# Vertical in-line multistage pump, 75 kW

**Who needs it**
- Waterworks and operators of tall buildings, who lift clean water with pumps set straight into a pipe run.
- Many are replacing old pumps and will not rebuild pipes or floors.

**The product**
- A vertical in-line multistage centrifugal pump, complete with its electric motor.

**Duty**
- 140 m³/h against 120 m of head.
- Clean water to 80 °C, some of it chlorinated; casing pressure to 25 bar.
- 6,000 hours a year; two years (12,000 h) between bearing changes.
- Supply 400 V, three phases, 50 Hz. Motor protected to IP55.

**Must fit**
- Pipe flanges EN 1092, DN150 PN25, on one axis 160 mm above the floor, 485 mm from face to face.
- The bolt holes of old pipe flanges stand at any angle.
- Four M20 floor anchors on 274 × 424 mm, the longer side across the pipe.
- Motor joint to IEC 60072: flange FF500, shaft 65 × 140 mm, so that a spare motor can be fitted.
- G1/2 tappings for gauges on both sides, and a vent at the top.

**Room and handling**
- No higher than 2.5 m.
- Pumps stand side by side across the pipes at 650 mm pitch.
- Plant-room hoists carry 1,000 kg; the complete set must hang from one.
- The shaft seal must be changed without lifting off the motor.

**Business**
- 1,500 a year.
- Factory cost aim: 9,000 euros, motor included.

The designer's answer:

**What the pipe run leaves me**

The faces are 485 mm apart and the pipe axis is only 160 mm above the floor. Inlet and outlet therefore share one low base, and everything else goes upward. Water rises through the stages, turns over at the top and comes down between the stages and an outer sleeve to the outlet.

At 2975 rpm I can use a few large impellers or more small ones. An impeller whose blades end at a mean radius of 76.75 mm runs there at 311.5 × 0.07675 = 23.9 m/s. Then u²/g is 58 m, and with a head coefficient of 0.4 a stage gives about 23 m. Five stages make 116 m and fall short; six make 140 m. Three larger stages would need 1.4 times the diameter. With the same return area, the base's rim would then reach about 205 mm radius. The pipe flanges' backs stand at 211 mm, so the bolts' nuts would have no room. Six it is. At 75% efficiency the flow at that head takes 0.0389 × 9.81 × 140 / 0.75 = 71 kW. That leaves a 75 kW motor, giving 241 N m, only 5% on a guessed efficiency; if tests show less than 71%, the blades must be cut back toward 120 m.

The flanges are loose iron rings, each held on the base's collar by a round wire ring. They turn to meet the pipe's bolt holes and slide back 26 mm for fitting. They stay dry, so they needn't be stainless. The cost aim settles the other dry castings in the same way: base plate, motor stool and coupling are ductile iron. Of the castings, only those that the water touches are 316, because of the chlorine.

The pipe's bolts can only come in from the pipe's side, so their M24 nuts stand behind the flanges, and the nuts' corners reach to 125 − 20.8 = 104.2 mm from the pipe's axis. A neck rib 121 mm high would block even a bolt head within about 15° of straight up. So the rib on each neck is only 102 mm high under the nuts, and its edges lie 102.6 mm from the axis. The collar's own radius is 104 mm, which leaves the nuts only 0.2 mm; a nut that rubs there can move out, as the bolts have 1 mm of play to each side in their 26 mm holes. Behind the nuts it rises to 110 mm and stops the flange. That leaves 26 mm for a nut 21.5 mm high, and the bolt's end passes over the stop. Slid right back, the flange still has 3.5 mm of its bore on the collar.

**Holding 25 bar**

The sleeve is rolled 316 sheet, 4 mm thick and turned to 3.5 mm at its ends. Hoop stress there is 2.5 × 147.5 / 3.5 = 105 MPa. The pressure lifts the head with 2.5 × π × 151.1² = 179 kN. Four M20 staybolts of 17-4PH take 45 kN each, or 183 MPa on 245 mm². They run from the base plate to the stool's foot and clamp base, sleeve, head and stool in one go.

The base's necks are strong enough without help from their low ribs. With 10.5 mm of wall the hoop stress is 2.5 × 75 / 10.5 = 18 MPa. Lengthwise the pressure pulls with 44 kN on 5,260 mm², or 8 MPa, and a bending moment of 5 kN m from the pipe would add 25 MPa. Cast 316 yields near 200 MPa.

A cast sleeve of 10 mm and cast chambers of 8 mm would add about 68 kg, half of what the hoist leaves me. Sheet wins. At 9,000 chambers a year, drawing tools also pay. Chambers, cones and shrouds are drawn; blades and vanes are blanked and rolled; then they are welded. The base, with its inlet duct inside the outlet bowl, is sand cast round cores. The head, inlet part and outlet ring are investment cast.

**The stack and its shaft**

The chambers lap into each other, and four straps tie them between the inlet part and the outlet ring. Four rubber buffers under the head, squeezed 1.5 mm, hold the stack down at rest. Each impeller grips the plain shaft by a split cone, so the shaft needs no keyways or steps along the stack.

The shaft is 32 mm thick, and its weakest section is the 10 mm cross hole at the coupling. There 241 N m gives about 51 MPa in shear. If a direct start put the motor's whole 720 N m through it, that would be 152 MPa. Annealed 316 yields in shear near 120 MPa, so the shaft is 17-4PH, which aged to H1150 yields in shear near 420 MPa.

A carbide sleeve and ring guide the shaft in the first stage, and PTFE bushes in the others. PEEK neck rings float round the impeller eyes with 0.25 mm radial clearance. PEEK and EPDM both stand the 80 °C water.

**Where the thrust goes**

Each impeller is pushed toward its inlet. The ring between the 55 mm eye radius and the 16 mm shaft radius is 8,700 mm²; times 2.3 bar that is 2.0 kN. Pressure behind the shroud falls toward the shaft, so I take 0.8 of this. Six stages then pull down with about 10 kN, and rotor weight and bearing preload add some 2 kN.

A deep-groove 6315 bearing would last only about 2,000 h under that. A separate bearing housing, about 100 mm high, with a second 192 mm coupling would bring the set to 2.52 m, which is too high. So the motor takes the thrust. Its lower bearing is a four-point QJ 315. With about 190 kN rating and 1.07 × 12 = 12.8 kN equivalent load, it lasts (190 / 12.8)³ million turns, about 18,000 h. The top bearing is a 6315, free to slide against a wave spring.

This needs a rigid coupling; a flexible one would not carry the thrust. I use two iron halves, with two M12 screws at the pump shaft and four at the motor shaft. At 40 kN a screw and friction of 0.12, the pump end holds 2 × 0.12 × 80 kN × 16 mm = 307 N m. Holding 10 kN of thrust as well leaves 262 N m, only 9% over 241, and the friction is a guess. The cross pin backs up this grip, under thrust and at a hard start, and two keys help to drive the motor end. The pin's stress at such a start is still to be worked out before release. A ledge in the coupling meets the motor shaft's end and sets the height of the impellers without measuring.

**Getting the seal out**

The seal is a cartridge with two silicon carbide faces, on a sleeve 86 mm long. I leave 87 mm between the shaft ends. With the coupling and its cross pin out, the cartridge lifts over the pump shaft and leaves through a window in the stool. At that height the window is about 71 mm to each side, against the seal flange's 61 mm radius. Sheet guards with moulded edge caps close both windows in service.

**The motor**

The frame, shields and terminal box are sand cast iron. The frame is finned, and a moulded fan on top blows down along it. The terminal box reaches 421 mm from the axis. Turned across the pipe, it would make the set 421 + 275 = 696 mm wide and break the 650 mm pitch; so it faces along the pipe, over the inlet. Lip seals at both shaft exits, gaskets and sealed glands serve IP55. The frame has four pairs of lifting pads, and two M20 eyebolts, rated at 1,200 kg each in line with the thread, come with the pump.

Bearings, lip seals, O-rings, screws, glands, keys and thermistors are bought.

**Putting it together**

The stages are built up on the shaft and strapped. The stack is lowered into the base, then come sleeve, head, staybolts and stool. The seal cartridge goes in next, and the finished motor is bolted on. The pump shaft is levered up by its pin until the coupling's ledge meets the motor shaft, and the halves are clamped. Only then is the seal locked to the shaft and the guards fitted.

**Check against the brief**

- 140 m³/h at 120 m: estimated 140 m; to be tested.
- 25 bar: sleeve 105 MPa, where 316 yields near 180 MPa at 80 °C; staybolts 183 MPa, where 17-4PH at H1150 yields above 700 MPa; the castings and the flanges' wire rings are to be pressure tested, once the rings' load from the tightened pipe bolts is calculated.
- Water to 80 °C, some of it chlorinated: to be tested. The 17-4PH shaft pits sooner than 316, so the buyer must first state the chlorine and chloride content.
- Bearings 12,000 h: about 18,000 h calculated; to be tested, since thrust rises when the outlet is throttled. At 13.8 kN in all, life is down to 12,000 h; the least flow must be set by that.
- 400 V supply: windings connected in delta for it; output to be tested. IP55: to be tested.
- Pipe flanges' bolt circle, axis height, face distance and anchors: met, at 250, 160, 485 and 274 × 424 mm.
- Bolt holes at any angle: met. The flanges turn freely, and an M24 nut clears the ribs on the necks at every angle, by 104.2 − 102.6 = 1.6 mm, and the collars by 0.2 mm.
- Motor joint: spigot, bolt circle and shaft met. The holes miss: they are 22 mm, for M20, where FF500 has 18.5 mm. Stool and flange shield must change to 18.5 mm and M16 bolts. With an ordinary deep-groove bearing a spare lasts only about 2,000 h, not 12,000 h; stores should hold one with a thrust bearing, which the buyer has yet to accept.
- G1/2 tappings: met, two on each side of the base and two in the head. Vent at the top: not met, as some air stays above it.
- Height: met, 2,232 mm.
- 650 mm pitch: met, about 557 mm wide.
- Mass: 871 kg dry, the listed figure for a pump of this size, is within the hoist's 1,000 kg; to be weighed. The upright lift pulls the eyebolts sideways, and is to be proof tested. Across the thread DIN 580 allows an M20 eyebolt 600 kg, if its ring lies in line with the pull; the shims to set it so aren't in the model yet. The two come stowed on the terminal box's side and must first be moved to opposite upper pads; each then takes 871 / 2 = 436 kg, and a little more with steep slings.
- Seal change under the motor: met, with 1 mm to spare between the shaft ends.
- 1,500 a year: the tooling is chosen for it.
- 9,000 euros: not costed; quotes are needed. Sheet stages and iron for the dry castings serve it.

Two open points need explaining. The vent opens under the head's roof, 2 mm lower than the seal faces, so a thin ring of air can stay round them until pressure squeezes it. They could start dry, so the head must get a vent that opens above them. And the base's tappings lie above the bottom of the pipe bore, so they do not empty the pump; where it may freeze, the room must be heated, since even with the pipe drained each stage keeps some water under its impeller. Whether the buyer can heat it is still to be asked.

design.py (build123d, millimetres) builds the pieces and their assembly, and ends with product, the parts list, where each made piece names the folder of its shop programs. Its other words: bodies: what moves as one, the first standing still; joins: how the copies of a body hold; joints: a tree, each at 0 in the pose drawn; after: joints that move first; holds_by: the pair that keeps a setting, or hand, or load; stops: copies that meet at the end of a range; springs: their two ends; order: each copy with the way it comes from, and how far; show: about six seconds of the product at work; stands: false if it is held, hung or bolted down; mounted: what a wall, door or bench holds; comes_out: pulls right out; along: threaded on before the wire is fixed; in_place: wound, tied or threaded where it sits; yearly: how many are made in a year; spec: the ratings, loads, sizes and flows of such a product; drives: what moves each axis; harnesses: wires and cables with their ends, holds and runs, cut to length. Part 1 of 4:

FILE: design.py
"""Vertical in-line multistage centrifugal pump, size 155, six stages, with its 75 kW cage motor.
The inlet and the terminal box lie at +x, the outlet at -x. The rotor turns anticlockwise, seen from above."""

import math
from functools import cache

from build123d import *


# A line is a list of corners (radius, height); a third number rounds that corner. A groove is (radius of its floor, from, to).

# ======== Standards
PITCH = {4: 0.7, 5: 0.8, 6: 1, 8: 1.25, 10: 1.5, 12: 1.75, 16: 2, 20: 2.5}
CLEARANCE = {4: 4.5, 5: 5.5, 6: 6.6, 8: 9, 10: 11, 12: 13.5, 20: 22}
COUNTERBORE = {12: 20}
HEXAGON = {5: (8, 3.5, 4.7), 8: (13, 5.3, 6.8), 10: (16, 6.4, 8.4), 16: (24, 10, 14.8), 20: (30, 12.5, 18)}  # ISO 4017, 4032: flats, head, nut
SOCKET_HEAD = {4: (7, 3), 6: (10, 5), 8: (13, 6), 10: (16, 8), 12: (18, 10)}  # ISO 4762: head, key
WASHER = {6: (6.4, 12, 1.6), 8: (8.4, 16, 1.6), 10: (10.5, 20, 2), 20: (21, 37, 3)}  # ISO 7089
LOCK_WASHER = (8.1, 14.8, 1.6)  # DIN 128 A8, pressed flat
CONE_POINT, DOG_POINT = (12, 1.5, 2.25), (10, 4, 3)  # ISO 4027, 4028 M6: length, diameter and length of the point
KEY_W, KEY_H, KEY_SEAT, KEYWAY_W, KEYWAY_DEPTH = 18, 11, 7, 18.04, 4.4  # DIN 6885
G_HALF, G_PITCH = 20.96, 1.814  # ISO 228 G1/2
DRAFT, IRON_STOCK, BLEND, PRESS = 2, 4, 3, 0.02

# ======== Base plate
PLATE_X, PLATE_Y, PLATE_CORNER, PLATE_UNDER, PLATE_FOOT = 328, 478, 27, 16, (62, 54)
PLATE_WAIST = [(120, 72, 20), (PLATE_X / 2, 116, 20)]
WING_TOP, WING_CROWN, WING_FALL, WING_WALL, WING_POCKET = 82, 13, 9.5, 14, (170, 150, 14)
CURB, CURB_TOP, PLATE_OPENING = 212, 86, 128
ARROW, ARROW_Y, ARROW_H = [(-8, 13), (-8, 5), (28, 5)], 170, 2  # one side, from the barb to the tail
ANCHOR_X, ANCHOR_Y, ANCHOR_D, ANCHOR_BOSS_D, ANCHOR_TOP = 274, 424, 22.6, 46, 45
LEG_SPAN, LEG_D, LEG_Z, LEG_SEAT_D, SOCKET_D, SOCKET_TOP = 176, 40, 93, 42, 60, 100
STAY_SPAN, STAY_BOSS_D, STAY_BOSS_TOP, STAY_DEPTH = 270, 46, 80, 45
STAY_R = STAY_SPAN / math.sqrt(2)
STAY_L, STAY_D, STAY_THREADS, STAY_Z = 1095, 20, (45, 60), 40

# ======== Base, about the ports' axis; EN 1092 DN150 PN25/40
PORT_Z, PORT_X, PORT_R, PORT_ROOT = 160, 242.5, 75, 212
FLANGE_R, FLANGE_T, FLANGE_PCD, FLANGE_HOLE, FLANGE_PLAY, FLANGE_X = 150, 28, 250, 26, 0.3, 211.5
COLLAR_R, COLLAR_X, COLLAR_ROOT, NECK_END = 104, 203, (82, 195), PORT_X + 6.5
RING_WIRE, RING_X, FLANGE_SLIDE = 5, 235, 26
BASE_TOP, RIM_R, RIM_H, BASE_WALL, BASE_LEGS = 127, 163, 22, 10, LEG_Z - PORT_Z
BOWL_LINE = [(0, -31), (40, -31, 100), (152, 35, 75), (157, BASE_TOP - RIM_H)]
TRUNK = [(0, -38, 92, 80), (60, -44, 96, 84), (120, -61, 99, 87), (170, -79, 95, 87), (PORT_ROOT, -85, 85, 85)]  # x, floor, roof, half width
NECK_RIB, NECK_RIB_TOP, NECK_STOP_TOP, BASE_BLEND = 22, 102, 110, 2.5  # the pipe bolts' nuts pass over the rib, in front of its stop
PLUG_X, PLUG_Y, PLUG_Z, PLUG_LUG_Y, PLUG_LUG_R, PLUG_FACING_D = 82, 110, -14, 112, 20, 34
SEAT_DEPTH, LEDGE_R, BASE_THROAT, THROAT_R, THROAT_DEPTH, THROAT_BORE_R = 18, 143, 100, 66, 12, 61
BASE_LEDGE, THROAT_FLOOR = BASE_TOP - SEAT_DEPTH, BASE_THROAT - THROAT_DEPTH
DUCT = [((PORT_ROOT, -74.5), (PORT_ROOT, 74.5), 74.5), ((165, -66), (165, 81), 75), ((105, -44), (122, 77), 74), ((40, -24), (90, 71), 70),
        ((-25, 5), (72, 72), 66), ((-55, 48), (64, 79), 63),
        ((-THROAT_BORE_R, THROAT_FLOOR), (THROAT_BORE_R, THROAT_FLOOR), THROAT_BORE_R)]  # floor (x, z), roof (x, z), half width
STACK_PIN, STACK_PIN_IN, STACK_PIN_R, STACK_PIN_BOSS, STACK_PIN_HOLE = (6, 14), 10, 83, 11, (6.5, 6)

# ======== Plugs and vent
PORT_DRILL, PORT_WAY, PORT_RECESS, PORT_THREAD, PLUG_RING = (19, 21), (10, 68), (28, 2), 17, (23, 2.5)
PLUG_L, PLUG_NECK, PLUG_NECK_D, PLUG_COLLAR, PLUG_COLLAR_D, PLUG_FLATS, PLUG_H, BLANK_PLUG_H = 14, 3, 18, 3, 31, 22, 17, 11
VENT_SEAT_D, VENT_NOSE, VENT_RELIEF, VENT_RELIEF_D, VENT_BORE, VENT_CROSS = 4, (1.2, 3, 8), (21, 24), 6.2, (3.5, 34), (2, 5)
VENT_FLATS, VENT_HEAD, VENT_NIPPLE_D, VENT_H = 10, 6, 7, 38

# ======== Sleeve and head
SLEEVE_R, SLEEVE_L, SLEEVE_Z = 151.5, 779, PORT_Z + BASE_LEDGE
SLEEVE_T, SLEEVE_LAND_R, SLEEVE_SEAT_R, SLEEVE_RING, SLEEVE_GROOVE = 4, 151, 151.1, (301, 4), (154.2, 5.6, 10.4)
HEAD_Z = SLEEVE_Z + SLEEVE_L - SEAT_DEPTH
HEAD_R, HEAD_SEAT, HEAD_VENT, VENT_X, VENT_BOSS_R = 164, 24, 67, 149, 17
HEAD_SPIGOT_R, HEAD_SHOULDER, HEAD_FLAT_R, HEAD_TOP = 152, 46, 95, 80
HEAD_ROOF = [(138, SEAT_DEPTH), (137, 37, 12), (88, 65, 20), (0, 65)]
BUFFER_D, BUFFER_BORE, BUFFER_H, BUFFER_SQUEEZE, BUFFER_GRIP, POST_D, POST_R, POST_Z = 20, 10, 15, 1.5, 0.1, 32, 107, 12

# ======== Stack; a stage's heights count from its lap
STAGES, STAGE, SHEET, THIN_SHEET, SHAFT_R = 6, 122, 1.5, 1, 16
SLOPE = 1.6  # of the flow out of an impeller: outward for each step up
INLET_T, INLET_SPIGOT, INLET_LAP, STACK_R = 12, 10, (6, 3.5), 121
STACK_Z = PORT_Z + BASE_THROAT + INLET_T
CHAMBER_R, CHAMBER_T, CHAMBER_KNEE, CHAMBER_ROOF = 120, 3, STAGE + 8, STAGE + 16
LAP_R, LAP_H, LAP_PLAY, LAP_EDGE = 118.5, 7.5, 0.05, 0.3
NECK_R, NECK_Z, NECK_BORE_R, NECK_SEAT, NECK_SKIM, NECK_STEP, NECK_GROOVE = 70, 34, 56.5, 12, 0.3, 1, (69.3, 23, 25)
EYE_R, EYE_Z, EYE_H, IMPELLER_R = 55, 32, 16, 84.5
NECK_RING_BORE, NECK_RING_LEAD = EYE_R + 0.25, 0.5
NECK_RING_LINE = [(NECK_RING_BORE + NECK_RING_LEAD, 0), (63.5, 0), (64, 0.5), (63.9, 3), (58.4, 3, 0.8), (58.2, 8)]
RETAINER_LINE, RETAINER_ROLL = [(59.7, 3.2), (NECK_R, 3.2, 3), (NECK_R, -10.8)], 0.5
FRONT_LINE = [(EYE_R, 0), (EYE_R, EYE_H, 6), (IMPELLER_R, EYE_H + (IMPELLER_R - EYE_R) / SLOPE)]
HUB_Z, HUB_H, HUB_R, HUB_NOSE_R, HUB_SEAT_R, HUB_THREAD, HUB_RELIEF = 51, 33, 27, 18.5, 24.5, 48, (18, 21)
BACK_Z, BACK_KNEE, BACK_R = 63, 31, 71.5
BACK_LINE = [(HUB_SEAT_R + 0.05, 0), (BACK_KNEE, 0, 6), (BACK_R, (BACK_R - BACK_KNEE) / SLOPE)]
BLADES, BLADE_ARC, BLADE_OFFSET, BLADE_SPAN, BLADE_TIP = 5, 64, 30, (39, 58, 70.5, 83), 4
CONE_H, CONE_R, CONE_TAPER, CONE_PROUD, CONE_SLIT = 26, 20.6, 1 / 5, 2, 1.5
NUT_FLATS, NUT_H, NUT_LIP, NUT_RELIEF = 60, 18, 13, 3
CONE_Z, NUT_Z = HUB_Z + HUB_H + CONE_PROUD - CONE_H, HUB_Z + HUB_H + CONE_PROUD - NUT_LIP
DISH_Z, DISH_KNEE, DISH_RIM = 69, 89, CHAMBER_R - CHAMBER_T - THIN_SHEET - 0.03
DISH_LINE = [(DISH_RIM, 31), (DISH_RIM, (DISH_RIM - DISH_KNEE) / SLOPE, 4), (DISH_KNEE, 0, 4), (IMPELLER_R + 1.5, 0)]
GUIDE_Z, HOLDER_R, HOLDER_FLANGE, HOLDER_FLOOR, ROLLED_RIM = 116, 30, (33, 4), 3, (1, 2)
GUIDE_LINE = [(HOLDER_R + 0.05, 0), (37, 0, 6), (82, -10, 15), (92, -19)]
VANES, VANE_ARC, VANE_OFFSET, VANE_SPAN, VANE_TIP = 8, 55, 68, (46, 78, 91, 110), 14
BUSH_R, BUSH_H, BUSH_PLAY, BUSH_Z = 26.5, 20, 0.15, GUIDE_Z - HOLDER_FLANGE[1] + HOLDER_FLOOR
BEARING_SLEEVE, BEARING_RING, CARBIDE_EDGE = (19, 22.5), (22.55, BUSH_R + PRESS), 0.4
OUTLET_H, OUTLET_BORE_R, OUTLET_KNEE, OUTLET_Z = 36, 94, 16, STACK_Z + STAGES * STAGE
STRAP_T, STRAP_W, STRAP_H, STRAP_HOOK, STRAP_FORK, STRAP_Z = 3, 25, 740, 14, (8.2, 30), STACK_Z - INLET_T
STRAP_STUD_D, STRAP_STUD_L, STRAP_THREAD, STRAP_NUT_H, EAR_W, EAR_H, EAR_HOLE = 8, 85, 25, 8, 20, 15, 8.5
STRAP_R, STACK_TOP = STACK_R + 1.5 * STRAP_T, OUTLET_Z + OUTLET_H

# ======== Cartridge seal; heights count from the head's top
SEAL_Z = HEAD_Z + HEAD_TOP
SEAL_BORE_R, SEAL_PCD, SEAL_SCREW_DEPTH, SEAL_SCREW_HOLE, SEAL_BOSS = 40, 102, 16, 11, (20, 15)
SEAL_FLANGE_R, SEAL_FLANGE_T, SEAL_SPIGOT, CARTRIDGE_GROOVE = 61, 12, 10, (37.7, -6.9, -3.1)
SEAT_R, SEAT_FLOOR, SEAT_GROOVE = 29, 2, (31.3, -5.9, -2.1)
FACE_Z, FACE_BORE_R, FACE_R, SEAL_RING_R, SEAL_RING_H, BALANCE_R = -13, 21, 25, 27, 10, 22  # balance ratio 0.77
CARRIER_Z, CARRIER_R, CARRIER_H, CARRIER_GROOVE, RING_GROOVE, CARRIER_PIN_HOLE = -34, 33, 18, (24.4, 2.6, 6.4), (28.55, 13.1, 15.9), (4.5, 8)
SEAL_SPRING_Z, SEAL_SPRING_R, SEAL_WIRE, SEAL_COILS, SEAL_SPRING_FREE, SEAL_TRAVEL = -52, 26, 3, 1.5, 38, 2
SEAL_SLEEVE_Z, SEAL_SLEEVE_L, SEAL_SLEEVE_R, SHAFT_GROOVE = -60, 86, 19.5, (18.3, 2.1, 5.9)
DRIVE_PIN, DRIVE_PIN_IN, DRIVE_PIN_R = (4, 28), 5.5, 29
SEAL_COLLAR_Z, SEAL_COLLAR_R, SEAL_COLLAR_H, SET_SCREW_Z, SET_SCREWS, SET_SCREW_HOLE = 14, 28, 12, 20, (90, 210, 330), 6.4
COLLAR_SCREWS, DOG_HOLE, DIMPLE_D, DIMPLE_PILOT = (30, 150, 270), 4.4, 5.5, (2, 2.5)
CLIP_R, CLIP_W, CLIP_REACH, CLIP_T = 46, 14, 22, SEAL_COLLAR_Z - SEAL_FLANGE_T

# ======== Stool, guards and coupling; IEC 60072 flange FF500, shaft 65 x 140
STOOL_Z, STOOL_H = HEAD_Z + HEAD_SEAT, 350
MOTOR_Z = STOOL_Z + STOOL_H
MOTOR_FLANGE_R, MOTOR_FLANGE_T, MOTOR_PCD, MOTOR_SPIGOT_R, MOTOR_SPIGOT_H, STUB_D, STUB_L = 275, 18, 500, 225, 5, 65, 140
STOOL_LINE = [(163.5, 0), (172, 163, 120), (193, 211, 120), (216, STOOL_H - MOTOR_FLANGE_T)]
STOOL_UNDER, STOOL_FOOT, STOOL_SQUARE, STOOL_NOTCH = 9, 47, (322, 322, 24), 50
STOOL_WALL, STOOL_REGISTER = 12, 16
SCALLOP_R, SCALLOP_AT, SCALLOP_Z = 50, 204, 150
WINDOW = [(54, 52, 24), (55, 135, 120), (107, 238, 120), (107, 321, 27)]  # half width, height, radius
WINDOW_LEDGE, WINDOW_SILL, REBATE = 8, 20, 4
GUARD_T, GUARD_BEADS, GUARD_BEAD, GUARD_SCREWS, GUARD_PEEP = 1, [(98, 14), (277, 27)], (8, 1.6), (62, 311), (4, 297)  # beads: height, degrees a side
GUARD_CAP_T, GUARD_CAP_EDGES = 2.5, (85, 291)
SHAFT_Z, SHAFT_GAP = STACK_Z + 40, SEAL_SLEEVE_L + 1  # the cartridge passes between the shafts' ends
SHAFT_L = MOTOR_Z - STUB_L - SHAFT_GAP - SHAFT_Z
COUPLING_H, COUPLING_R, COUPLING_W, COUPLING_GRIP, COUPLING_GAP, COUPLING_LUG, COUPLING_SEAT = 192, 48, 124, 39, 2, 28, 20
COUPLING_NOSE, COUPLING_NOSE_W, COUPLING_SCREWS = [(35, 30, 20), (COUPLING_R, 58, 20)], 84, [(28, 19.5), (47, 143), (47, 175)]
COUPLING_Z, COUPLING_STUB = SHAFT_Z + SHAFT_L - COUPLING_GRIP, COUPLING_GRIP + SHAFT_GAP
COUPLING_LEDGE_R, COUPLING_LEDGE_H = 27, 12
PIN_D, PIN_L, PIN_HOLE, PIN_Z = 10, 50, (10.1, 26), COUPLING_Z + COUPLING_GRIP / 2

# ======== Motor frame and shields
FRAME_Z, FRAME_L, FRAME_R = 1522, 480, 227
SHIELD_Z = FRAME_Z + FRAME_L
FINS, FIN_PITCH, FIN_R, FIN_TIP, FIN_ROOT = 17, 19.5, 270, 4.5, 7  # in each of four banks
FIN_END, FIN_TAPER, FIN_CROP, VEE_RIB_R = (257, 10), 72, (18, 50), 245
LUG_W, LUG_R, LUG_H, LUG_GRIP, LUG_SCREW_R = 36, 254, 29, 26, 239
LUG_POCKET, LUG_THREAD = 12, 24
PAD_AT, PAD_W, PAD_H, PAD_HEIGHTS, PAD_FACING_D, PAD_FACING, EYEBOLT_DEPTH = 269, 94, 79, (152, 379), 58, 1, 34
REGISTER_R, REGISTER_H, REGISTER_BORE_R, REGISTER_PLAY, CORE_SHOULDER_R = 212, 8, 200, 0.03, 205
SHIELD_R, SHIELD_WAIST_R, SHIELD_RING, SHIELD_RIB, SHIELD_RIBS, SHIELD_RELIEF = 230, 222, 20, 8, (30, 75, 105, 150, 210, 255, 285, 330), (20, 26)
BOLT_SEAT = MOTOR_FLANGE_T
BEARING, BEARING_SPLIT, LIP_D, LIP_SEAT_D, LIP_H = (75, 160, 37), (51.1, 51.4), 70, 90, 10  # ISO 15 size 315, ISO 6194
FLANGE_HUB, TOP_HUB = (30, 60, 97.2), (77, 53, 11.6)  # outer face, floor and mouth of the bearing's seat
HUB_BOSS_R, SHIELD_WEB, GREASE_RIB, GREASE_ROOM_R, TOP_WALL, WAVE_SPRING = 104, 13, 22, 72, 40, (72.5, 79.7, 4)
CAP_SCREW_R, CAP_H, CAP_RECESS, CAP_BORE_R, CAP_SEAL_D, CAP_NOTCH = 92, 20, 6, 47, 110, (40, 18)
GREASE_ANGLE, GREASE_Z = 165, 78
TOP_GREASE_ANGLE, TOP_GREASE_R, TOP_GREASE_Z, GREASE_WAY_D, GREASE_WAY_R, GREASE_OUTLET_R = 345, 226, 60, 6, 90, 60
RELIEF_ANGLE, RELIEF_R, RELIEF_Z, RELIEF_WAY_D = 105, 228, 26, 12
GREASE_TUBE, RELIEF_TUBE, TUBE_THREAD, TUBE_SEAT = (10, 13, 45, 4), (16, 19, 50, 11), 10, 3  # tubes: thread, flats, length, bore
DRAIN_D, DRAIN_THREAD, DRAIN_ANGLE, DRAIN_Z = 8, 14, 55, 31

# ======== Stator, rotor and fan
CORE_R, CORE_L, BORE_R, SHRINK, AIR_GAP = 210, 230, 120, 0.1, 1.2
CORE_Z, ROTOR_R = FRAME_Z + (FRAME_L - CORE_L) / 2, BORE_R - AIR_GAP
SLOTS, SLOT_MOUTH, SLOT_BOTTOM, SLOT_CORNER, SLOT_OPENING = 36, (122, 5.6), (156.5, 8.5), 3, 4
LINER_T, CUFF, WEDGE_T, WEDGE_W = 0.3, 6, 2, 11.2
END_TURN_R, END_TURN_H = 188, 88
END_TURN = [(SLOT_MOUTH[0] + WEDGE_T, CUFF + 4), (165, CUFF + 4, 10), (END_TURN_R, 26, 10), (END_TURN_R, END_TURN_H, 16), (128, END_TURN_H, 16)]
BARS, BAR_LINE = 28, [(90, 3.8, 3), (117, 5.8, 5)]
END_RING, WAFTERS, WAFTER = (117.3, 36, 25), 14, (22, 7, 22)  # outer radius, width, height; length, thickness, height
ROTOR_SEAT_D, ROTOR_SHRINK, SHAFT_COLLAR_D, SHAFT_COLLAR_H, SHOULDER_D, CENTRE_DEPTH = 92, 0.06, 100, 20, 88, 8
LOCKNUT_D, LOCKNUT_H, LOCKNUT_SLOT, LOCKNUT_PITCH, LOCKNUT_RELIEF = 98, 14, (8, 3.5), 2, (72, 3)  # KMK 15, M75 x 2
FAN_CLIP = (57, 69, 2)  # DIN 471: groove, outside, thickness
STUB_KEY, STUB_KEY_Z, FAN_KEY = 56, 34, 40
FAN_Z, FAN_SEAT_D, FAN_HUB_H, FAN_T, FAN_BLADES, FAN_BLADE_H = SHIELD_Z + 92, 60, 55, 3.5, 7, 85
FAN_LINE = [(FAN_SEAT_D / 2, 0), (150, 0, 30), (190, -14)]

# ======== Fan cover
COVER_Z, COVER_H, COVER_R, COVER_T, COVER_SCREW_Z, COVER_THREAD = 1982, 250, 273, 1.5, 2027, 11
COVER_LINE = [(COVER_R, 0), (COVER_R, 24, 5), (269.5, 30, 5), (260, 171, 20), (212, COVER_H, 90), (0, COVER_H)]
PANEL_DEPTH, PANEL_EDGE, PANEL_TOP_R = 3, 121, 206
GRILLE_R, GRILLE_SLOT, GRILLE_PITCH, GRILLE_BAR = 152, 6, 9.5, 6

# ======== Terminal box; its own z points away from the motor, its y upward
BOX_X, BOX_Z, BOX_W, BOX_H, BOX_DEPTH, BOX_CORNER, BOX_KNEE = 272, 1620, 232, 225, 62, 14, (100, 44)
LID_DEPTH, LID_FLANGE, LID_HOOD, LID_SCREWS = 84, 16, (222, 207, 28), (204, 197)
BOX_WALL, LID_WALL, BOX_BEVEL, BOX_PAD, BOX_PORT, BOX_SCREWS, BOX_THREAD = 8, 6, 30, (196, 206), (120, 128), (150, 160), 18
GASKET_FREE, GASKET_T = 2, 1.7
GLANDS, GLAND_X, GLAND_AT, GLAND_PAD, GLAND_PITCH = [(-57, 40), (57, 40), (0, 20)], 119, 34, 172, 1.5  # EN 62444
BOARD, BOARD_Z, BOARD_SCREWS, BOX_BOSS_D, EARTH_AT, SENSOR_AT = (168, 80, 14), 28, 148, 20, (20, 82), (-24, -84)
BOND_T, BOND_W, BOND_SPAN, BOND_KNEE, BOND_NOTCH = 2, 20, 40, 18, (-35, 4, 96)  # the notch: from, to, top
STUD_PITCH, STUD_ROW, STUD_HEAD, STUD_NECK, STUD_L, STUD_POCKET = 40, 40, (24, 5), (10.5, 4), 40, 6  # DIN 603 M10
LINK_T, LINK_W, LINK_HOLE, SENSOR_BLOCK = 2, 22, 10.5, (30, 18, 14)
THERMISTOR, THERMISTOR_R, THERMISTOR_ANGLES = (5, 12, 3), 150, (315, 255, 195)  # one on each phase
LEAD_R, LEAD_Z, LEAD_PITCH, LEAD_JOINT, LEAD_BAND = END_TURN_R + 4, CORE_Z - 52, 14, 50, 26  # joint and band: degrees from the port
STUD_NUT_Z = BOARD_Z + BOARD[2] + WASHER[10][2]
LINK_Z = STUD_NUT_Z + HEXAGON[10][2]


# ======== Places

STAND, CUT, FLIP = (Align.CENTER, Align.CENTER, Align.MIN), Mode.SUBTRACT, Rot(180, 0, 0)


def up(z):
    return Pos(0, 0, z)


def around(count, r=0, z=0, start=0):
    return [Rot(0, 0, start + 360 * k / count) * Pos(r, 0, z) for k in range(count)]


def corners(x, y, z=0):
    return [Pos(i * x / 2, j * y / 2, z) for i, j in ((1, 1), (-1, 1), (-1, -1), (1, -1))]


def radial(angle, r, z):
    """A place whose z axis points away from the pump's axis."""
    return Rot(0, 0, angle) * Pos(r, 0, z) * Rot(0, 90, 0)


PIPE_AXES = [radial(0, 0, 0), radial(180, 0, 0)]
PLUG_PLACES = [Pos(x, 0, 0) * radial(angle, PLUG_Y, PLUG_Z) for angle in (270, 90) for x in (PLUG_X, -PLUG_X)]
VENT_PLACES = [radial(angle, VENT_X, HEAD_VENT) for angle in (0, 180)]
BASE_PIN_PLACE, INLET_PIN_PLACE = Pos(STACK_PIN_R, 0, BASE_THROAT), Pos(STACK_PIN_R, 0, -INLET_T) * FLIP
GREASE, TOP_GREASE = radial(GREASE_ANGLE, SHIELD_WAIST_R, GREASE_Z), radial(TOP_GREASE_ANGLE, TOP_GREASE_R, TOP_GREASE_Z)
GREASE_OUTLET, RELIEF = Pos(0, GREASE_OUTLET_R, FLANGE_HUB[0]) * FLIP, radial(RELIEF_ANGLE, RELIEF_R, RELIEF_Z)
TUBES = [(TOP_GREASE, GREASE_TUBE), (RELIEF, RELIEF_TUBE)]
DRAIN = radial(DRAIN_ANGLE, SHIELD_WAIST_R, DRAIN_Z)
CLIP_PLACES = around(2, CLIP_R, SEAL_FLANGE_T)
BOX_SEAT = Location(Plane.YZ.offset(BOX_X)) * Pos(0, BOX_Z - FRAME_Z)
BOX = up(FRAME_Z) * BOX_SEAT * up(GASKET_T)
FRAME_EARTH = BOX_SEAT * Pos(EARTH_AT[0] - BOND_SPAN, EARTH_AT[1])


# ======== Lines and features

def both_sides(points):
    return [*points, *[(-x, *rest) for x, *rest in points[::-1]]]


def beside(line, gap):
    """The line that runs this far to the left of another."""
    ways = [(Vector(*b[:2]) - Vector(*a[:2])).normalized() for a, b in zip(line, line[1:])]
    points = []
    for (x, y, *radius), before, after in zip(line, [ways[0], *ways], [*ways, ways[-1]]):
        mitre = (before + after) * gap / (1 + before.dot(after))
        points.append((x - mitre.Y, y + mitre.X, *[r - gap * math.copysign(1, before.cross(after).Z) for r in radius]))
    return points


def between(line, x):
    """The second coordinate of a line of straights, at this first one."""
    points = sorted(point[:2] for point in line)
    (x0, y0), (x1, y1) = next((pair for pair in zip(points, points[1:]) if x <= pair[1][0]), points[-2:])
    return y0 + (y1 - y0) * (x - x0) / (x1 - x0)


def radius_at(line, z):
    return between([(height, r) for r, height, *_ in line], z)


def rounded(points):
    """For each corner of a closed line its point, or the start, middle and end of its arc."""
    spots, result = [Vector(*point[:2]) for point in points], []
    for k, (spot, (_, _, *radius)) in enumerate(zip(spots, points)):
        if not any(radius):
            result.append([spot])
            continue
        back, ahead = ((spots[(k + step) % len(spots)] - spot).normalized() for step in (-1, 1))
        half = math.radians(back.get_angle(ahead)) / 2
        reach, bow = radius[0] / math.tan(half), radius[0] / math.sin(half) - radius[0]
        result.append([spot + back * reach, spot + (back + ahead).normalized() * bow, spot + ahead * reach])
    return result


def height_at(line, r):
    """The height of a line with its arcs, at this radius."""
    arcs = [[Edge.make_three_point_arc(*corner) @ (k / 8) for k in range(9)] if corner[1:] else corner for corner in rounded(line)]
    return between([(spot.X, spot.Y) for arc in arcs for spot in arc], r)


def outline(*points, on=Plane.XZ):
    bends = rounded(points)
    with BuildSketch(on) as sketch:
        make_face([*[Edge.make_three_point_arc(*bend) for bend in bends if bend[1:]],
                   *[Edge.make_line(a[-1], b[0]) for a, b in zip(bends, [*bends[1:], bends[0]]) if (a[-1] - b[0]).length > 1e-6]])
    return sketch.sketch


def turned(*points):
    with BuildPart() as body:
        revolve(outline(*points), Axis.Z)
    return body.part


def ring(inner, outer, height, z=0):
    return turned((inner, z), (outer, z), (outer, z + height), (inner, z + height))


def bush(inner, outer, height, edge):
    """A ring with all four edges chamfered."""
    with BuildPart() as body:
        add(ring(inner, outer, height))
        chamfer(body.edges().filter_by(GeomType.CIRCLE), edge)
    return body.part


def groove_in(wall, groove):
    """The room of a groove in a wall of this radius."""
    floor, low, high = groove
    return ring(*sorted((floor, wall + math.copysign(0.5, wall - floor))), high - low, low)


def pressed(line, thickness):
    """A round shell whose sheet lies left of the line."""
    return turned(*line, *beside(line, thickness)[::-1])


def trimmed(line, thickness):
    """Such a shell, whose slanted ends are cut along the axis."""
    back = beside(line, thickness)
    for end, leg in ((0, back[:2]), (-1, back[-2:])):
        if abs(leg[0][0] - leg[1][0]) > thickness:
            back[end] = (line[end][0], between(leg, line[end][0]))
    return turned(*line, *back[::-1])


def slab(points, thickness, on=Plane.XZ):
    """An outline, half of the thickness to each side of its plane."""
    with BuildPart() as body:
        extrude(outline(*points, on=on.offset(-thickness / 2)), thickness)
    return body.part


def prism(points, height, z=0, taper=0):
    with BuildPart() as body:
        extrude(outline(*points, on=Plane.XY.offset(z)), height, taper=taper)
    return body.part


def boss(size, height, taper=DRAFT):
    """A round of this diameter, a slot (length, width) or a rectangle (length, width, radius); it hangs down if its height is negative."""
    if isinstance(size, (int, float)):
        return turned((0, 0), (size / 2, 0), (size / 2 - abs(height) * math.tan(math.radians(taper)), height), (0, height))
    with BuildPart() as body:
        with BuildSketch(Plane(FLIP) if height < 0 else Plane.XY):
            if len(size) == 2:
                SlotOverall(*size)
            elif size[2]:
                RectangleRounded(*size)
            else:
                Rectangle(*size[:2])
        extrude(amount=abs(height), taper=taper)
    return body.part


def hexagon(flats, height, z=0):
    with BuildPart() as body:
        with BuildSketch(Plane.XY.offset(z)):
            RegularPolygon(flats / 2, 6, major_radius=False)
        extrude(amount=height)
    return body.part


def copies(shape, places):
    return [place * shape for place in places]


def drills(places, d, depth, lead=1):
    """Drilled holes with their points; the places' z axes point out of the metal."""
    return copies(turned((0, lead), (d / 2, lead), (d / 2, -depth), (0, -depth - 0.3 * d)), places)


def taps(places, d, depth, drilled=None):
    """Tapped holes; the drill goes three pitches deeper, unless told otherwise."""
    core, end = (d - PITCH[d]) / 2, drilled or depth + 3 * PITCH[d]
    return copies(turned((0, 1), (d / 2, 1), (d / 2, -depth), (core, -depth), (core, -end), (0, -end - 0.6 * core)), places)


def hollow_edges(part):
    """The sharp inside corners of a solid."""
    seen, hollow = {}, []
    for face in part.faces():
        for edge in face.edges():
            normal = face.normal_at(edge @ 0.5)
            if edge in seen and normal.cross(edge % 0.5).dot(seen[edge]) > 0.2:
                hollow.append(edge)
            seen[edge] = normal
    return ShapeList(hollow)


def plug_ports(places):
    """ISO 228 G1/2; the flat seat is sunk, and takes the O-ring."""
    steps = [PORT_RECESS, (G_HALF, PORT_THREAD)]
    (drill, deep), (way, end) = PORT_DRILL, PORT_WAY
    line = [(d / 2, -z) for (d, depth), start in zip(steps, (0, PORT_RECESS[1])) for z in (start, depth)]
    return copies(turned((0, 0), *line, (drill / 2, -PORT_THREAD), (drill / 2, -deep), (way / 2, -deep - 0.3 * (drill - way)), (way / 2, -end),
                         (0, -end - 0.3 * way)), places)


def sleeve_seat(mouth, ledge):
    """The sections of the bore that takes the sleeve's end, and of its O-ring groove."""
    way, (floor, near, far) = math.copysign(1, ledge - mouth), SLEEVE_GROOVE
    bore = [(0, ledge), (SLEEVE_SEAT_R, ledge), (SLEEVE_SEAT_R, mouth + 2 * way), (SLEEVE_SEAT_R + 1, mouth), (0, mouth)]
    return bore, [(r, mouth + way * z) for r, z in ((SLEEVE_SEAT_R - 1, near), (floor, near), (floor, far), (SLEEVE_SEAT_R - 1, far))]


# ======== Base plate

def wing(drop=0):
    """All that lies this far under the crowned top of the plate's +y half."""
    reach, top, fall = PLATE_X / 2 + 1, WING_TOP - drop, math.radians(WING_FALL)
    with BuildPart() as body:
        with BuildSketch(Plane.XZ):
            with BuildLine():
                crown = ThreePointArc((-reach, top - WING_CROWN), (0, top), (reach, top - WING_CROWN))
                Polyline(crown @ 1, (reach, 0), (-reach, 0), crown @ 0)
            make_face()
        extrude(amount=PLATE_Y, dir=(0, math.cos(fall), -math.sin(fall)))
    return body.part


def wing_pocket():
    with BuildPart() as pocket:
        add(Pos(0, CURB / 2 + 10 + WING_POCKET[1] / 2) * boss(WING_POCKET, WING_TOP))
        add(wing(WING_WALL), mode=Mode.INTERSECT)
        fillet(pocket.faces().sort_by(Axis.Z)[-1].edges(), BLEND)
    return pocket.part


def flow_arrows():
    """One stands on each wing, and points to the outlet."""
    arrow = prism([(-ARROW[-1][0], 0), *[(x, -y) for x, y in ARROW], *ARROW[::-1]], WING_WALL + 5, ANCHOR_TOP, DRAFT)
    with BuildPart() as arrows:
        add(Pos(0, ARROW_Y) * arrow)
        add(wing(-ARROW_H), mode=Mode.INTERSECT)
        mirror(about=Plane.XZ)
    return arrows.part


@cache
def base_plate_casting():
    side = [*PLATE_WAIST, (PLATE_X / 2, PLATE_Y / 2, PLATE_CORNER)]
    leg_r, floor = LEG_SPAN / math.sqrt(2), up(PLATE_UNDER)
    with BuildPart() as plate:
        add(copies(wing(), around(2)))
        add(prism(both_sides([*[(x, -y, r) for x, y, r in side[::-1]], *side]), WING_TOP, PLATE_UNDER, DRAFT), mode=Mode.INTERSECT)
        add(floor * boss((CURB, CURB, 20), CURB_TOP - PLATE_UNDER))
        add(copies(boss((STAY_R - leg_r + STAY_BOSS_D, STAY_BOSS_D), STAY_BOSS_TOP - PLATE_UNDER), around(4, (STAY_R + leg_r) / 2, PLATE_UNDER, 45)))
        add(copies(boss(SOCKET_D, SOCKET_TOP - PLATE_UNDER), around(4, -leg_r, PLATE_UNDER, 45)))
        add(copies(boss(ANCHOR_BOSS_D, ANCHOR_TOP - PLATE_UNDER), corners(ANCHOR_X, ANCHOR_Y, PLATE_UNDER)))
        fillet(hollow_edges(plate.part), BLEND)
        add(flow_arrows())
        add(up(SOCKET_TOP) * boss((PLATE_OPENING, PLATE_OPENING, 24), -SOCKET_TOP), mode=CUT)
        add(copies(boss(PLATE_FOOT, -PLATE_UNDER), corners(PLATE_X - PLATE_FOOT[0], PLATE_Y - PLATE_FOOT[1], PLATE_UNDER)))
    return plate.part


def make_base_plate():
    with BuildPart() as plate:
        add(base_plate_casting())
        add(copies(wing_pocket(), around(2)), mode=CUT)
        add(copies(boss(LEG_SEAT_D, SOCKET_TOP, taper=0), corners(LEG_SPAN, LEG_SPAN, LEG_Z)), mode=CUT)
        add(taps(corners(STAY_SPAN, STAY_SPAN, STAY_BOSS_TOP), 20, STAY_DEPTH, STAY_BOSS_TOP), mode=CUT)
        add(drills(corners(ANCHOR_X, ANCHOR_Y, ANCHOR_TOP), ANCHOR_D, ANCHOR_TOP), mode=CUT)
    return plate.part


# ======== Base, flanges, sleeve and staybolts

def elbow(rows, wall=0):
    """A duct through elliptic sections, each from its floor to its roof; with a wall, that much larger all round."""
    with BuildPart() as duct:
        for floor, roof, half in rows:
            low, high = (Vector(x, 0, z) for x, z in (floor, roof))
            with BuildSketch(Plane((low + high) / 2, high - low, (high - low).cross(Vector(0, 1, 0)))):
                Circle(1)
                scale(by=((high - low).length / 2 + wall, half + wall, 1))
        loft()
    return duct.part


def trunk_rows():
    return [((x, floor), (x, roof), half) for x, floor, roof, half in both_sides(TRUNK[::-1])[:len(TRUNK)] + both_sides(TRUNK[::-1])[len(TRUNK) + 1:]]


def base_legs():
    """Two legs, and the lug across them that takes two plugs."""
    top = BOWL_LINE[-1][1] - 25
    with BuildPart() as legs:
        add(Pos(PLUG_X, 0) * slab(both_sides([(PLUG_LUG_R, PLUG_Z - PLUG_LUG_R, PLUG_LUG_R), (PLUG_LUG_R, top)]), 2 * PLUG_LUG_Y))
        add(copies(boss(LEG_D, top - BASE_LEGS, taper=0), corners(LEG_SPAN, LEG_SPAN, BASE_LEGS)[::3]))
        fillet(hollow_edges(legs.part), BLEND)
    return legs.part


def base_body(stock=0):
    """The outside of the base as cast, with this stock round the ports' collars."""
    under, stop = BASE_TOP - RIM_H, FLANGE_X - FLANGE_SLIDE
    collar = [COLLAR_ROOT, (COLLAR_R + stock, between([COLLAR_ROOT, (COLLAR_R, COLLAR_X)], COLLAR_R + stock)), (COLLAR_R + stock, NECK_END)]
    rib = [(LEDGE_R, PORT_R), (COLLAR_X, PORT_R), (COLLAR_X, NECK_RIB_TOP), (stop, NECK_RIB_TOP, BASE_BLEND), (stop, NECK_STOP_TOP), (LEDGE_R, NECK_STOP_TOP)]
    with BuildPart() as base:
        add(turned(*BOWL_LINE[:-1], (*BOWL_LINE[-1], BLEND), (RIM_R, under, 2), (RIM_R, BASE_TOP), (0, BASE_TOP)))
        add(elbow(trunk_rows()))
        add(copies(base_legs(), around(2)))
        fillet(hollow_edges(base.part), BASE_BLEND)
        add([*copies(within(collar), PIPE_AXES), *copies(slab(rib, NECK_RIB), around(2))])
    return base.part


def port_bore():
    return turned((0, PORT_ROOT), (PORT_R, PORT_ROOT), (PORT_R, NECK_END), (0, NECK_END))


def inlet_room():
    with BuildPart() as room:
        add(elbow(DUCT))
        add(PIPE_AXES[0] * port_bore())
    return room.part


@cache
def outlet_room():
    """The bowl round the inlet duct, and the way out."""
    floor, throat = beside(BOWL_LINE, BASE_WALL)[:-1], THROAT_R + BASE_WALL + 2
    with BuildPart() as room:
        add(turned(*floor, (LEDGE_R, BASE_TOP - 10), (0, BASE_TOP - 10)))
        add(elbow(trunk_rows()[len(TRUNK) - 1:], -BASE_WALL - 0.5))
        add(PIPE_AXES[1] * port_bore())
        add(turned((0, THROAT_FLOOR - 34), (THROAT_BORE_R - 6, THROAT_FLOOR - 34), (throat, THROAT_FLOOR - 6, 10), (throat, BASE_TOP), (0, BASE_TOP)), mode=CUT)
        add(elbow(DUCT, BASE_WALL), mode=CUT)
        add(Pos(STACK_PIN_R - STACK_PIN_BOSS, 0, PORT_R) * boss((4 * STACK_PIN_BOSS - 2, 2 * STACK_PIN_BOSS), PORT_R, taper=0), mode=CUT)
    return room.part


def rim_cut():
    return [(RIM_R - 2.5, BASE_TOP + 1), (RIM_R + 1, BASE_TOP - 2.5), (RIM_R + 1, BASE_TOP + 1)]


def collar_cut():
    return [(COLLAR_R, COLLAR_X - 0.5), (COLLAR_R + 12, COLLAR_X - 0.5), (COLLAR_R + 12, PORT_X + 1), (COLLAR_R - 2, PORT_X + 1), (COLLAR_R, PORT_X - 1)]


def make_base():
    with BuildPart() as base:
        add(base_body())
        add(outlet_room(), mode=CUT)
        add([turned(*section) for section in (*sleeve_seat(BASE_TOP, BASE_LEDGE), rim_cut())], mode=CUT)
        add([ring(0, STACK_PIN_R + STACK_PIN_BOSS, SEAT_DEPTH, BASE_THROAT), ring(0, THROAT_R, SEAT_DEPTH, THROAT_FLOOR)], mode=CUT)
        add(inlet_room(), mode=CUT)
        end = turned((0, PORT_X), (COLLAR_R - 1, PORT_X), (COLLAR_R + 1, PORT_X - 2), (COLLAR_R + 1, NECK_END + 1), (0, NECK_END + 1))
        add([*copies(end, PIPE_AXES), *copies(up(RING_X) * o_ring(2 * COLLAR_R - RING_WIRE, RING_WIRE), PIPE_AXES)], mode=CUT)
        add([*copies(boss(PLUG_FACING_D, 5, taper=0), PLUG_PLACES), *plug_ports(PLUG_PLACES)], mode=CUT)
        add(drills([BASE_PIN_PLACE], STACK_PIN[0] - PRESS, STACK_PIN_IN), mode=CUT)
    return base.part


def make_loose_flange():
    """Its recess bears on the wire ring, and keeps this in its groove."""
    bore, recess, floor = COLLAR_R + FLANGE_PLAY, COLLAR_R + RING_WIRE / 2 + 0.1, RING_X - RING_WIRE / 2 - FLANGE_X
    with BuildPart() as flange:
        add(turned((bore, 1), (bore + 1, 0), (FLANGE_R - 2, 0), (FLANGE_R, 2), (FLANGE_R, FLANGE_T - 2), (FLANGE_R - 2, FLANGE_T), (recess, FLANGE_T),
                   (recess, floor, RING_WIRE / 2 - 0.5), (bore, floor)))
        add(drills(around(8, FLANGE_PCD / 2, FLANGE_T, 22.5), FLANGE_HOLE, FLANGE_T), mode=CUT)
    return flange.part


def make_sleeve():
    end = [(SLEEVE_R - SLEEVE_T, 0), (SLEEVE_LAND_R - 1, 0), (SLEEVE_LAND_R, 3), (SLEEVE_LAND_R, SEAT_DEPTH), (SLEEVE_R, SEAT_DEPTH + 1)]
    with BuildPart() as sleeve:
        revolve(outline(*end, *[(r, SLEEVE_L - z) for r, z in end[::-1]]), Axis.Z)
    return sleeve.part


def make_staybolt():
    with BuildPart() as bolt:
        Cylinder(STAY_D / 2, STAY_L, align=STAND)
        chamfer([bolt.edges().sort_by(Axis.Z)[k] for k in (0, -1)], 1)
    return bolt.part


# ======== Pump head, plugs and vent

def head_dome(stock=0):
    """The dome's outside, from the spigot to the axis."""
    return [(HEAD_SPIGOT_R + stock, HEAD_SHOULDER), (VENT_X, HEAD_SHOULDER), (HEAD_FLAT_R, HEAD_TOP), (HEAD_FLAT_R - 2, HEAD_TOP + stock),
            (0, HEAD_TOP + stock)]


def head_casting(stock=0):
    (ledge, _), seat, rim = HEAD_ROOF[0], SLEEVE_SEAT_R - stock, HEAD_R + stock
    pocket = STACK_TOP + BUFFER_H - BUFFER_SQUEEZE - HEAD_Z
    arch = both_sides([(VENT_BOSS_R, HEAD_SEAT), (VENT_BOSS_R, HEAD_VENT + VENT_BOSS_R, VENT_BOSS_R)])
    with BuildPart() as room:
        add(turned((0, -stock), (seat, -stock), (seat, SEAT_DEPTH - stock, stock), (ledge, SEAT_DEPTH - stock), *HEAD_ROOF[1:]))
        add(copies(boss(POST_D, HEAD_TOP, taper=0), around(4, POST_R, POST_Z, 45)), mode=CUT)
        add(copies(boss((2 * SEAL_BOSS[0], SEAL_BOSS[0]), HEAD_TOP, taper=0), around(4, (SEAL_PCD - SEAL_BOSS[0]) / 2, HEAD_VENT - SEAL_BOSS[1], 45)), mode=CUT)
        add(copies(boss(BUFFER_D - BUFFER_GRIP, pocket - POST_Z, taper=0), around(4, POST_R, POST_Z, 45)))
        add(ring(0, SEAL_BORE_R - stock, HEAD_TOP, SEAT_DEPTH))
    with BuildPart() as head:
        add(turned((0, -stock), (rim, -stock), (rim, HEAD_SEAT + stock), (HEAD_SPIGOT_R + stock, HEAD_SEAT + stock, stock), *head_dome(stock)))
        length = VENT_X + stock - HEAD_FLAT_R - 1
        add(copies(slab(arch, length, Plane.YZ), around(2, VENT_X + stock - length / 2)))
        add(room.part, mode=CUT)
    return head.part


def head_cuts():
    """Sections of the seal's bore, the rim's chamfer, the sleeve's seat and its groove."""
    seat, groove = sleeve_seat(0, SEAT_DEPTH)
    seal = [(0, HEAD_SHOULDER), (SEAL_BORE_R, HEAD_SHOULDER), (SEAL_BORE_R, HEAD_TOP - 2), (SEAL_BORE_R + 1, HEAD_TOP), (0, HEAD_TOP)]
    return seal, [(HEAD_R - 2.5, -1), (HEAD_R + 1, -1), (HEAD_R + 1, 2.5)], [(r or HEAD_ROOF[0][0] - 5, z) for r, z in seat], groove


def make_pump_head():
    with BuildPart() as head:
        add(head_casting())
        add([turned(*section) for section in head_cuts()], mode=CUT)
        add([*plug_ports(VENT_PLACES), *taps(around(4, SEAL_PCD / 2, HEAD_TOP, 45), 10, SEAL_SCREW_DEPTH)], mode=CUT)
    return head.part


def plug_body(height):
    thread, neck, corner = G_HALF / 2, PLUG_NECK_D / 2, PLUG_FLATS / 2 + 1.5
    with BuildPart() as plug:
        add(turned((0, PLUG_COLLAR), (corner, PLUG_COLLAR), (corner, height - 1), (corner - 2, height), (0, height)))
        add(hexagon(PLUG_FLATS, height), mode=Mode.INTERSECT)
        add(turned((0, -PLUG_L), (thread - 1.3, -PLUG_L), (thread, 1.3 - PLUG_L), (thread, -PLUG_NECK), (neck, -PLUG_NECK), (neck, 0), (PLUG_COLLAR_D / 2, 0),
                   (PLUG_COLLAR_D / 2, PLUG_COLLAR), (0, PLUG_COLLAR)))
    return plug.part


def make_vent_plug():
    with BuildPart() as plug:
        add(plug_body(PLUG_H))
        add([*taps([up(PLUG_H)], 8, PLUG_H), *drills([up(0)], VENT_SEAT_D, PLUG_L)], mode=CUT)
    return plug.part


def vent_screw_place():
    """Shut: its cone lies on the edge of the plug's bore."""
    edge = -3 * PITCH[8] - 0.3 * (8 - PITCH[8] - VENT_SEAT_D)
    return up(HEAD_Z) * VENT_PLACES[1] * up(edge - VENT_SEAT_D / 2 + VENT_NOSE[0])


def make_vent_screw():
    (tip, nose, start), (end, head), corner, nipple = VENT_NOSE, VENT_RELIEF, VENT_FLATS / 2 + 0.6, VENT_NIPPLE_D / 2
    with BuildPart() as screw:
        add(turned((0, 0), (tip, 0), (nose, nose - tip), (nose, start - 1), (4, start), (4, end), (VENT_RELIEF_D / 2, end), (VENT_RELIEF_D / 2, head),
                   (corner, head), (corner, head + VENT_HEAD), (nipple, head + VENT_HEAD), (nipple, VENT_H - 1), (nipple - 0.6, VENT_H), (0, VENT_H)))
        add(hexagon(VENT_FLATS, VENT_H), mode=Mode.INTERSECT)
        add([*drills([up(VENT_H)], *VENT_BORE), *drills([radial(90, nose, VENT_CROSS[1])], VENT_CROSS[0], 2 * nose)], mode=CUT)
    return screw.part

# ======== Chamber stack

def inlet_body():
    spigot, low, (lap_w, lap_h), step = THROAT_R - LAP_PLAY, -INLET_T - INLET_SPIGOT, INLET_LAP, NECK_Z - NECK_SEAT
    with BuildPart() as inlet:
        add(turned((THROAT_BORE_R - 1, low), (spigot - 1, low), (spigot, low + 1), (spigot, -INLET_T), (STACK_R, -INLET_T), (STACK_R, 0), (LAP_R, 0),
                   (LAP_R, lap_h), (LAP_R - lap_w, lap_h), (LAP_R - lap_w - lap_h, 0, 2), (NECK_R + NECK_STEP, 0, 5), (NECK_R + NECK_STEP, step), (NECK_R, step),
                   (NECK_R, NECK_Z - 1), (NECK_R - 1, NECK_Z), (NECK_BORE_R, NECK_Z), (NECK_BORE_R, 0)))
        add(groove_in(NECK_R, NECK_GROOVE), mode=CUT)
    return inlet.part


def make_inlet_part():
    with BuildPart() as inlet:
        add(inlet_body())
        add(drills([INLET_PIN_PLACE], *STACK_PIN_HOLE), mode=CUT)
    return inlet.part


def chamber_line():
    """The outside of a chamber as it is drawn."""
    neck, top = NECK_R + NECK_SKIM, STAGE + NECK_Z
    return [(CHAMBER_R, 0), (CHAMBER_R, CHAMBER_KNEE, 3 * CHAMBER_T), (neck, CHAMBER_ROOF, 2 * CHAMBER_T), (neck, top, 2 * CHAMBER_T), (NECK_BORE_R, top)]


def make_chamber():
    lap = LAP_R + LAP_PLAY
    with BuildPart() as chamber:
        add(pressed(chamber_line(), CHAMBER_T))
        add(turned((0, 0), (lap + LAP_EDGE, 0), (lap, LAP_EDGE), (lap, LAP_H), (0, LAP_H)), mode=CUT)
        add([ring(LAP_R, STACK_R, NECK_Z, STAGE), ring(NECK_R, NECK_R + 2, NECK_SEAT, STAGE + NECK_Z - NECK_SEAT)], mode=CUT)
        add(up(STAGE) * groove_in(NECK_R, NECK_GROOVE), mode=CUT)
    return chamber.part


def make_chamber_dish():
    return pressed(DISH_LINE, THIN_SHEET)


def make_guide_cone():
    return trimmed(GUIDE_LINE, SHEET)


def vane_rows(arc, offset, span, floor, roof):
    """Rows (angle about its own axis, lower edge, upper edge) of a rolled vane that stands between a floor and a roof, each a height for a radius."""
    marks = [math.acos((offset**2 + arc**2 - r**2) / (2 * offset * arc)) for r in span]
    rows = []
    for angle in [*[a + (b - a) * k / 5 for a, b in zip(marks, marks[1:]) for k in range(5)], marks[-1]]:
        faces = [math.sqrt(offset**2 + side**2 - 2 * offset * side * math.cos(angle)) for side in (arc - SHEET / 2, arc + SHEET / 2)]
        rows.append((math.degrees(angle), max(map(floor, faces)) + 0.02, min(map(roof, faces)) - 0.02))
    return rows


def vane(arc, rows):
    with BuildPart() as sheet:
        loft([outline((arc - 3, low), (arc + 3, low), (arc + 3, high), (arc - 3, high), on=Plane.XZ.rotated((0, 0, 180 - angle))) for angle, low, high in rows],
             ruled=True)
        add(ring(arc - SHEET / 2, arc + SHEET / 2, 2 * STAGE), mode=Mode.INTERSECT)
    return sheet.part


def guide_vane_rows():
    """It takes the swirl at 30 degrees and lets the water go almost radially."""
    (inner, neck, rim, _), cone, roof = VANE_SPAN, beside(GUIDE_LINE, SHEET), beside(chamber_line(), CHAMBER_T)[1:3]
    tail = [(inner, GUIDE_Z + height_at(cone, inner) + VANE_TIP), (neck, between(roof, neck))]
    return vane_rows(VANE_ARC, VANE_OFFSET, VANE_SPAN, lambda r: GUIDE_Z + height_at(cone, min(r, rim + 2)), lambda r: min(between(roof, r), between(tail, r)))


def make_guide_vane():
    return vane(VANE_ARC, guide_vane_rows())


def make_bush_holder(rolled=True):
    """z = 0 is the flange's face under the guide cone."""
    (flange, under), (lip, high) = HOLDER_FLANGE, ROLLED_RIM
    floor = HOLDER_FLOOR - under
    top, lean = floor + BUSH_H, lip * rolled
    with BuildPart() as holder:
        add(turned((BUSH_R - 2.5, -under), (flange, -under), (flange, 0), (HOLDER_R, 0), (HOLDER_R, top - 1), (HOLDER_R - 1, top), (BUSH_R + lip, top),
                   (BUSH_R + lip - lean, top + high), (BUSH_R + 0.3 - lean, top + high), (BUSH_R - lean, top + high - 0.8), (BUSH_R, top), (BUSH_R, floor),
                   (BUSH_R - 2.5, floor)))
    return holder.part


def make_support_bush():
    return bush(SHAFT_R + BUSH_PLAY, BUSH_R + 2 * PRESS, BUSH_H, 0.6)


def make_bearing_ring():
    return bush(*BEARING_RING, BUSH_H, CARBIDE_EDGE)


def make_bearing_sleeve():
    return bush(*BEARING_SLEEVE, BUSH_H, CARBIDE_EDGE)


def make_neck_ring():
    top = NECK_RING_LINE[-1][1]
    return turned(*NECK_RING_LINE, (NECK_RING_BORE + NECK_RING_LEAD, top), (NECK_RING_BORE, top - 2 * NECK_RING_LEAD), (NECK_RING_BORE, NECK_RING_LEAD))


def make_neck_ring_retainer():
    """Its rim is rolled into the neck's groove; the neck ring floats under it."""
    return pressed([*RETAINER_LINE[:-1], (NECK_R, NECK_GROOVE[2] - NECK_Z), (NECK_R - RETAINER_ROLL, RETAINER_LINE[-1][1] + 0.15)], THIN_SHEET)


def outlet_ears(stock=0):
    """Four ears for the straps' studs, blended into a band of the rim."""
    with BuildPart() as ears:
        with BuildSketch(Plane.XY.offset(OUTLET_H - EAR_H)):
            with PolarLocations(STRAP_R - EAR_W / 4, 4):
                SlotCenterToCenter(EAR_W / 2, EAR_W)
            Circle(STACK_R)
            Circle(POST_R, mode=CUT)
        extrude(amount=EAR_H + stock)
        fillet(hollow_edges(ears.part), BLEND)
    return ears.part


def make_outlet_ring():
    lap = LAP_R + LAP_PLAY
    with BuildPart() as outlet:
        add(turned((lap + LAP_EDGE, 0), (STACK_R, 0), (STACK_R, OUTLET_H), (OUTLET_BORE_R, OUTLET_H, 2), (OUTLET_BORE_R, OUTLET_KNEE), (lap, LAP_H + 1),
                   (lap, LAP_EDGE)))
        add(outlet_ears())
        add(drills(around(4, STRAP_R, OUTLET_H), EAR_HOLE, EAR_H), mode=CUT)
    return outlet.part


def make_strap():
    """It hooks under the inlet part. A stud is welded into its fork, and the nut on this draws the outlet ring down onto the chambers."""
    inside, (wide, deep) = -STRAP_T / 2, STRAP_FORK
    line = [(inside, STRAP_H), (inside, 0, STRAP_T), (inside - STRAP_T - STRAP_HOOK, 0)]
    with BuildPart() as strap:
        add(slab([*line, *beside(line, STRAP_T)[::-1]], STRAP_W))
        add(slab(both_sides([(wide / 2, STRAP_H - deep), (wide / 2, STRAP_H)]), STRAP_T, Plane.YZ), mode=CUT)
    return strap.part


def make_strap_stud():
    with BuildPart() as stud:
        Cylinder(STRAP_STUD_D / 2, STRAP_STUD_L, align=STAND)
        chamfer(stud.edges().filter_by(GeomType.CIRCLE), 0.6)
    return stud.part
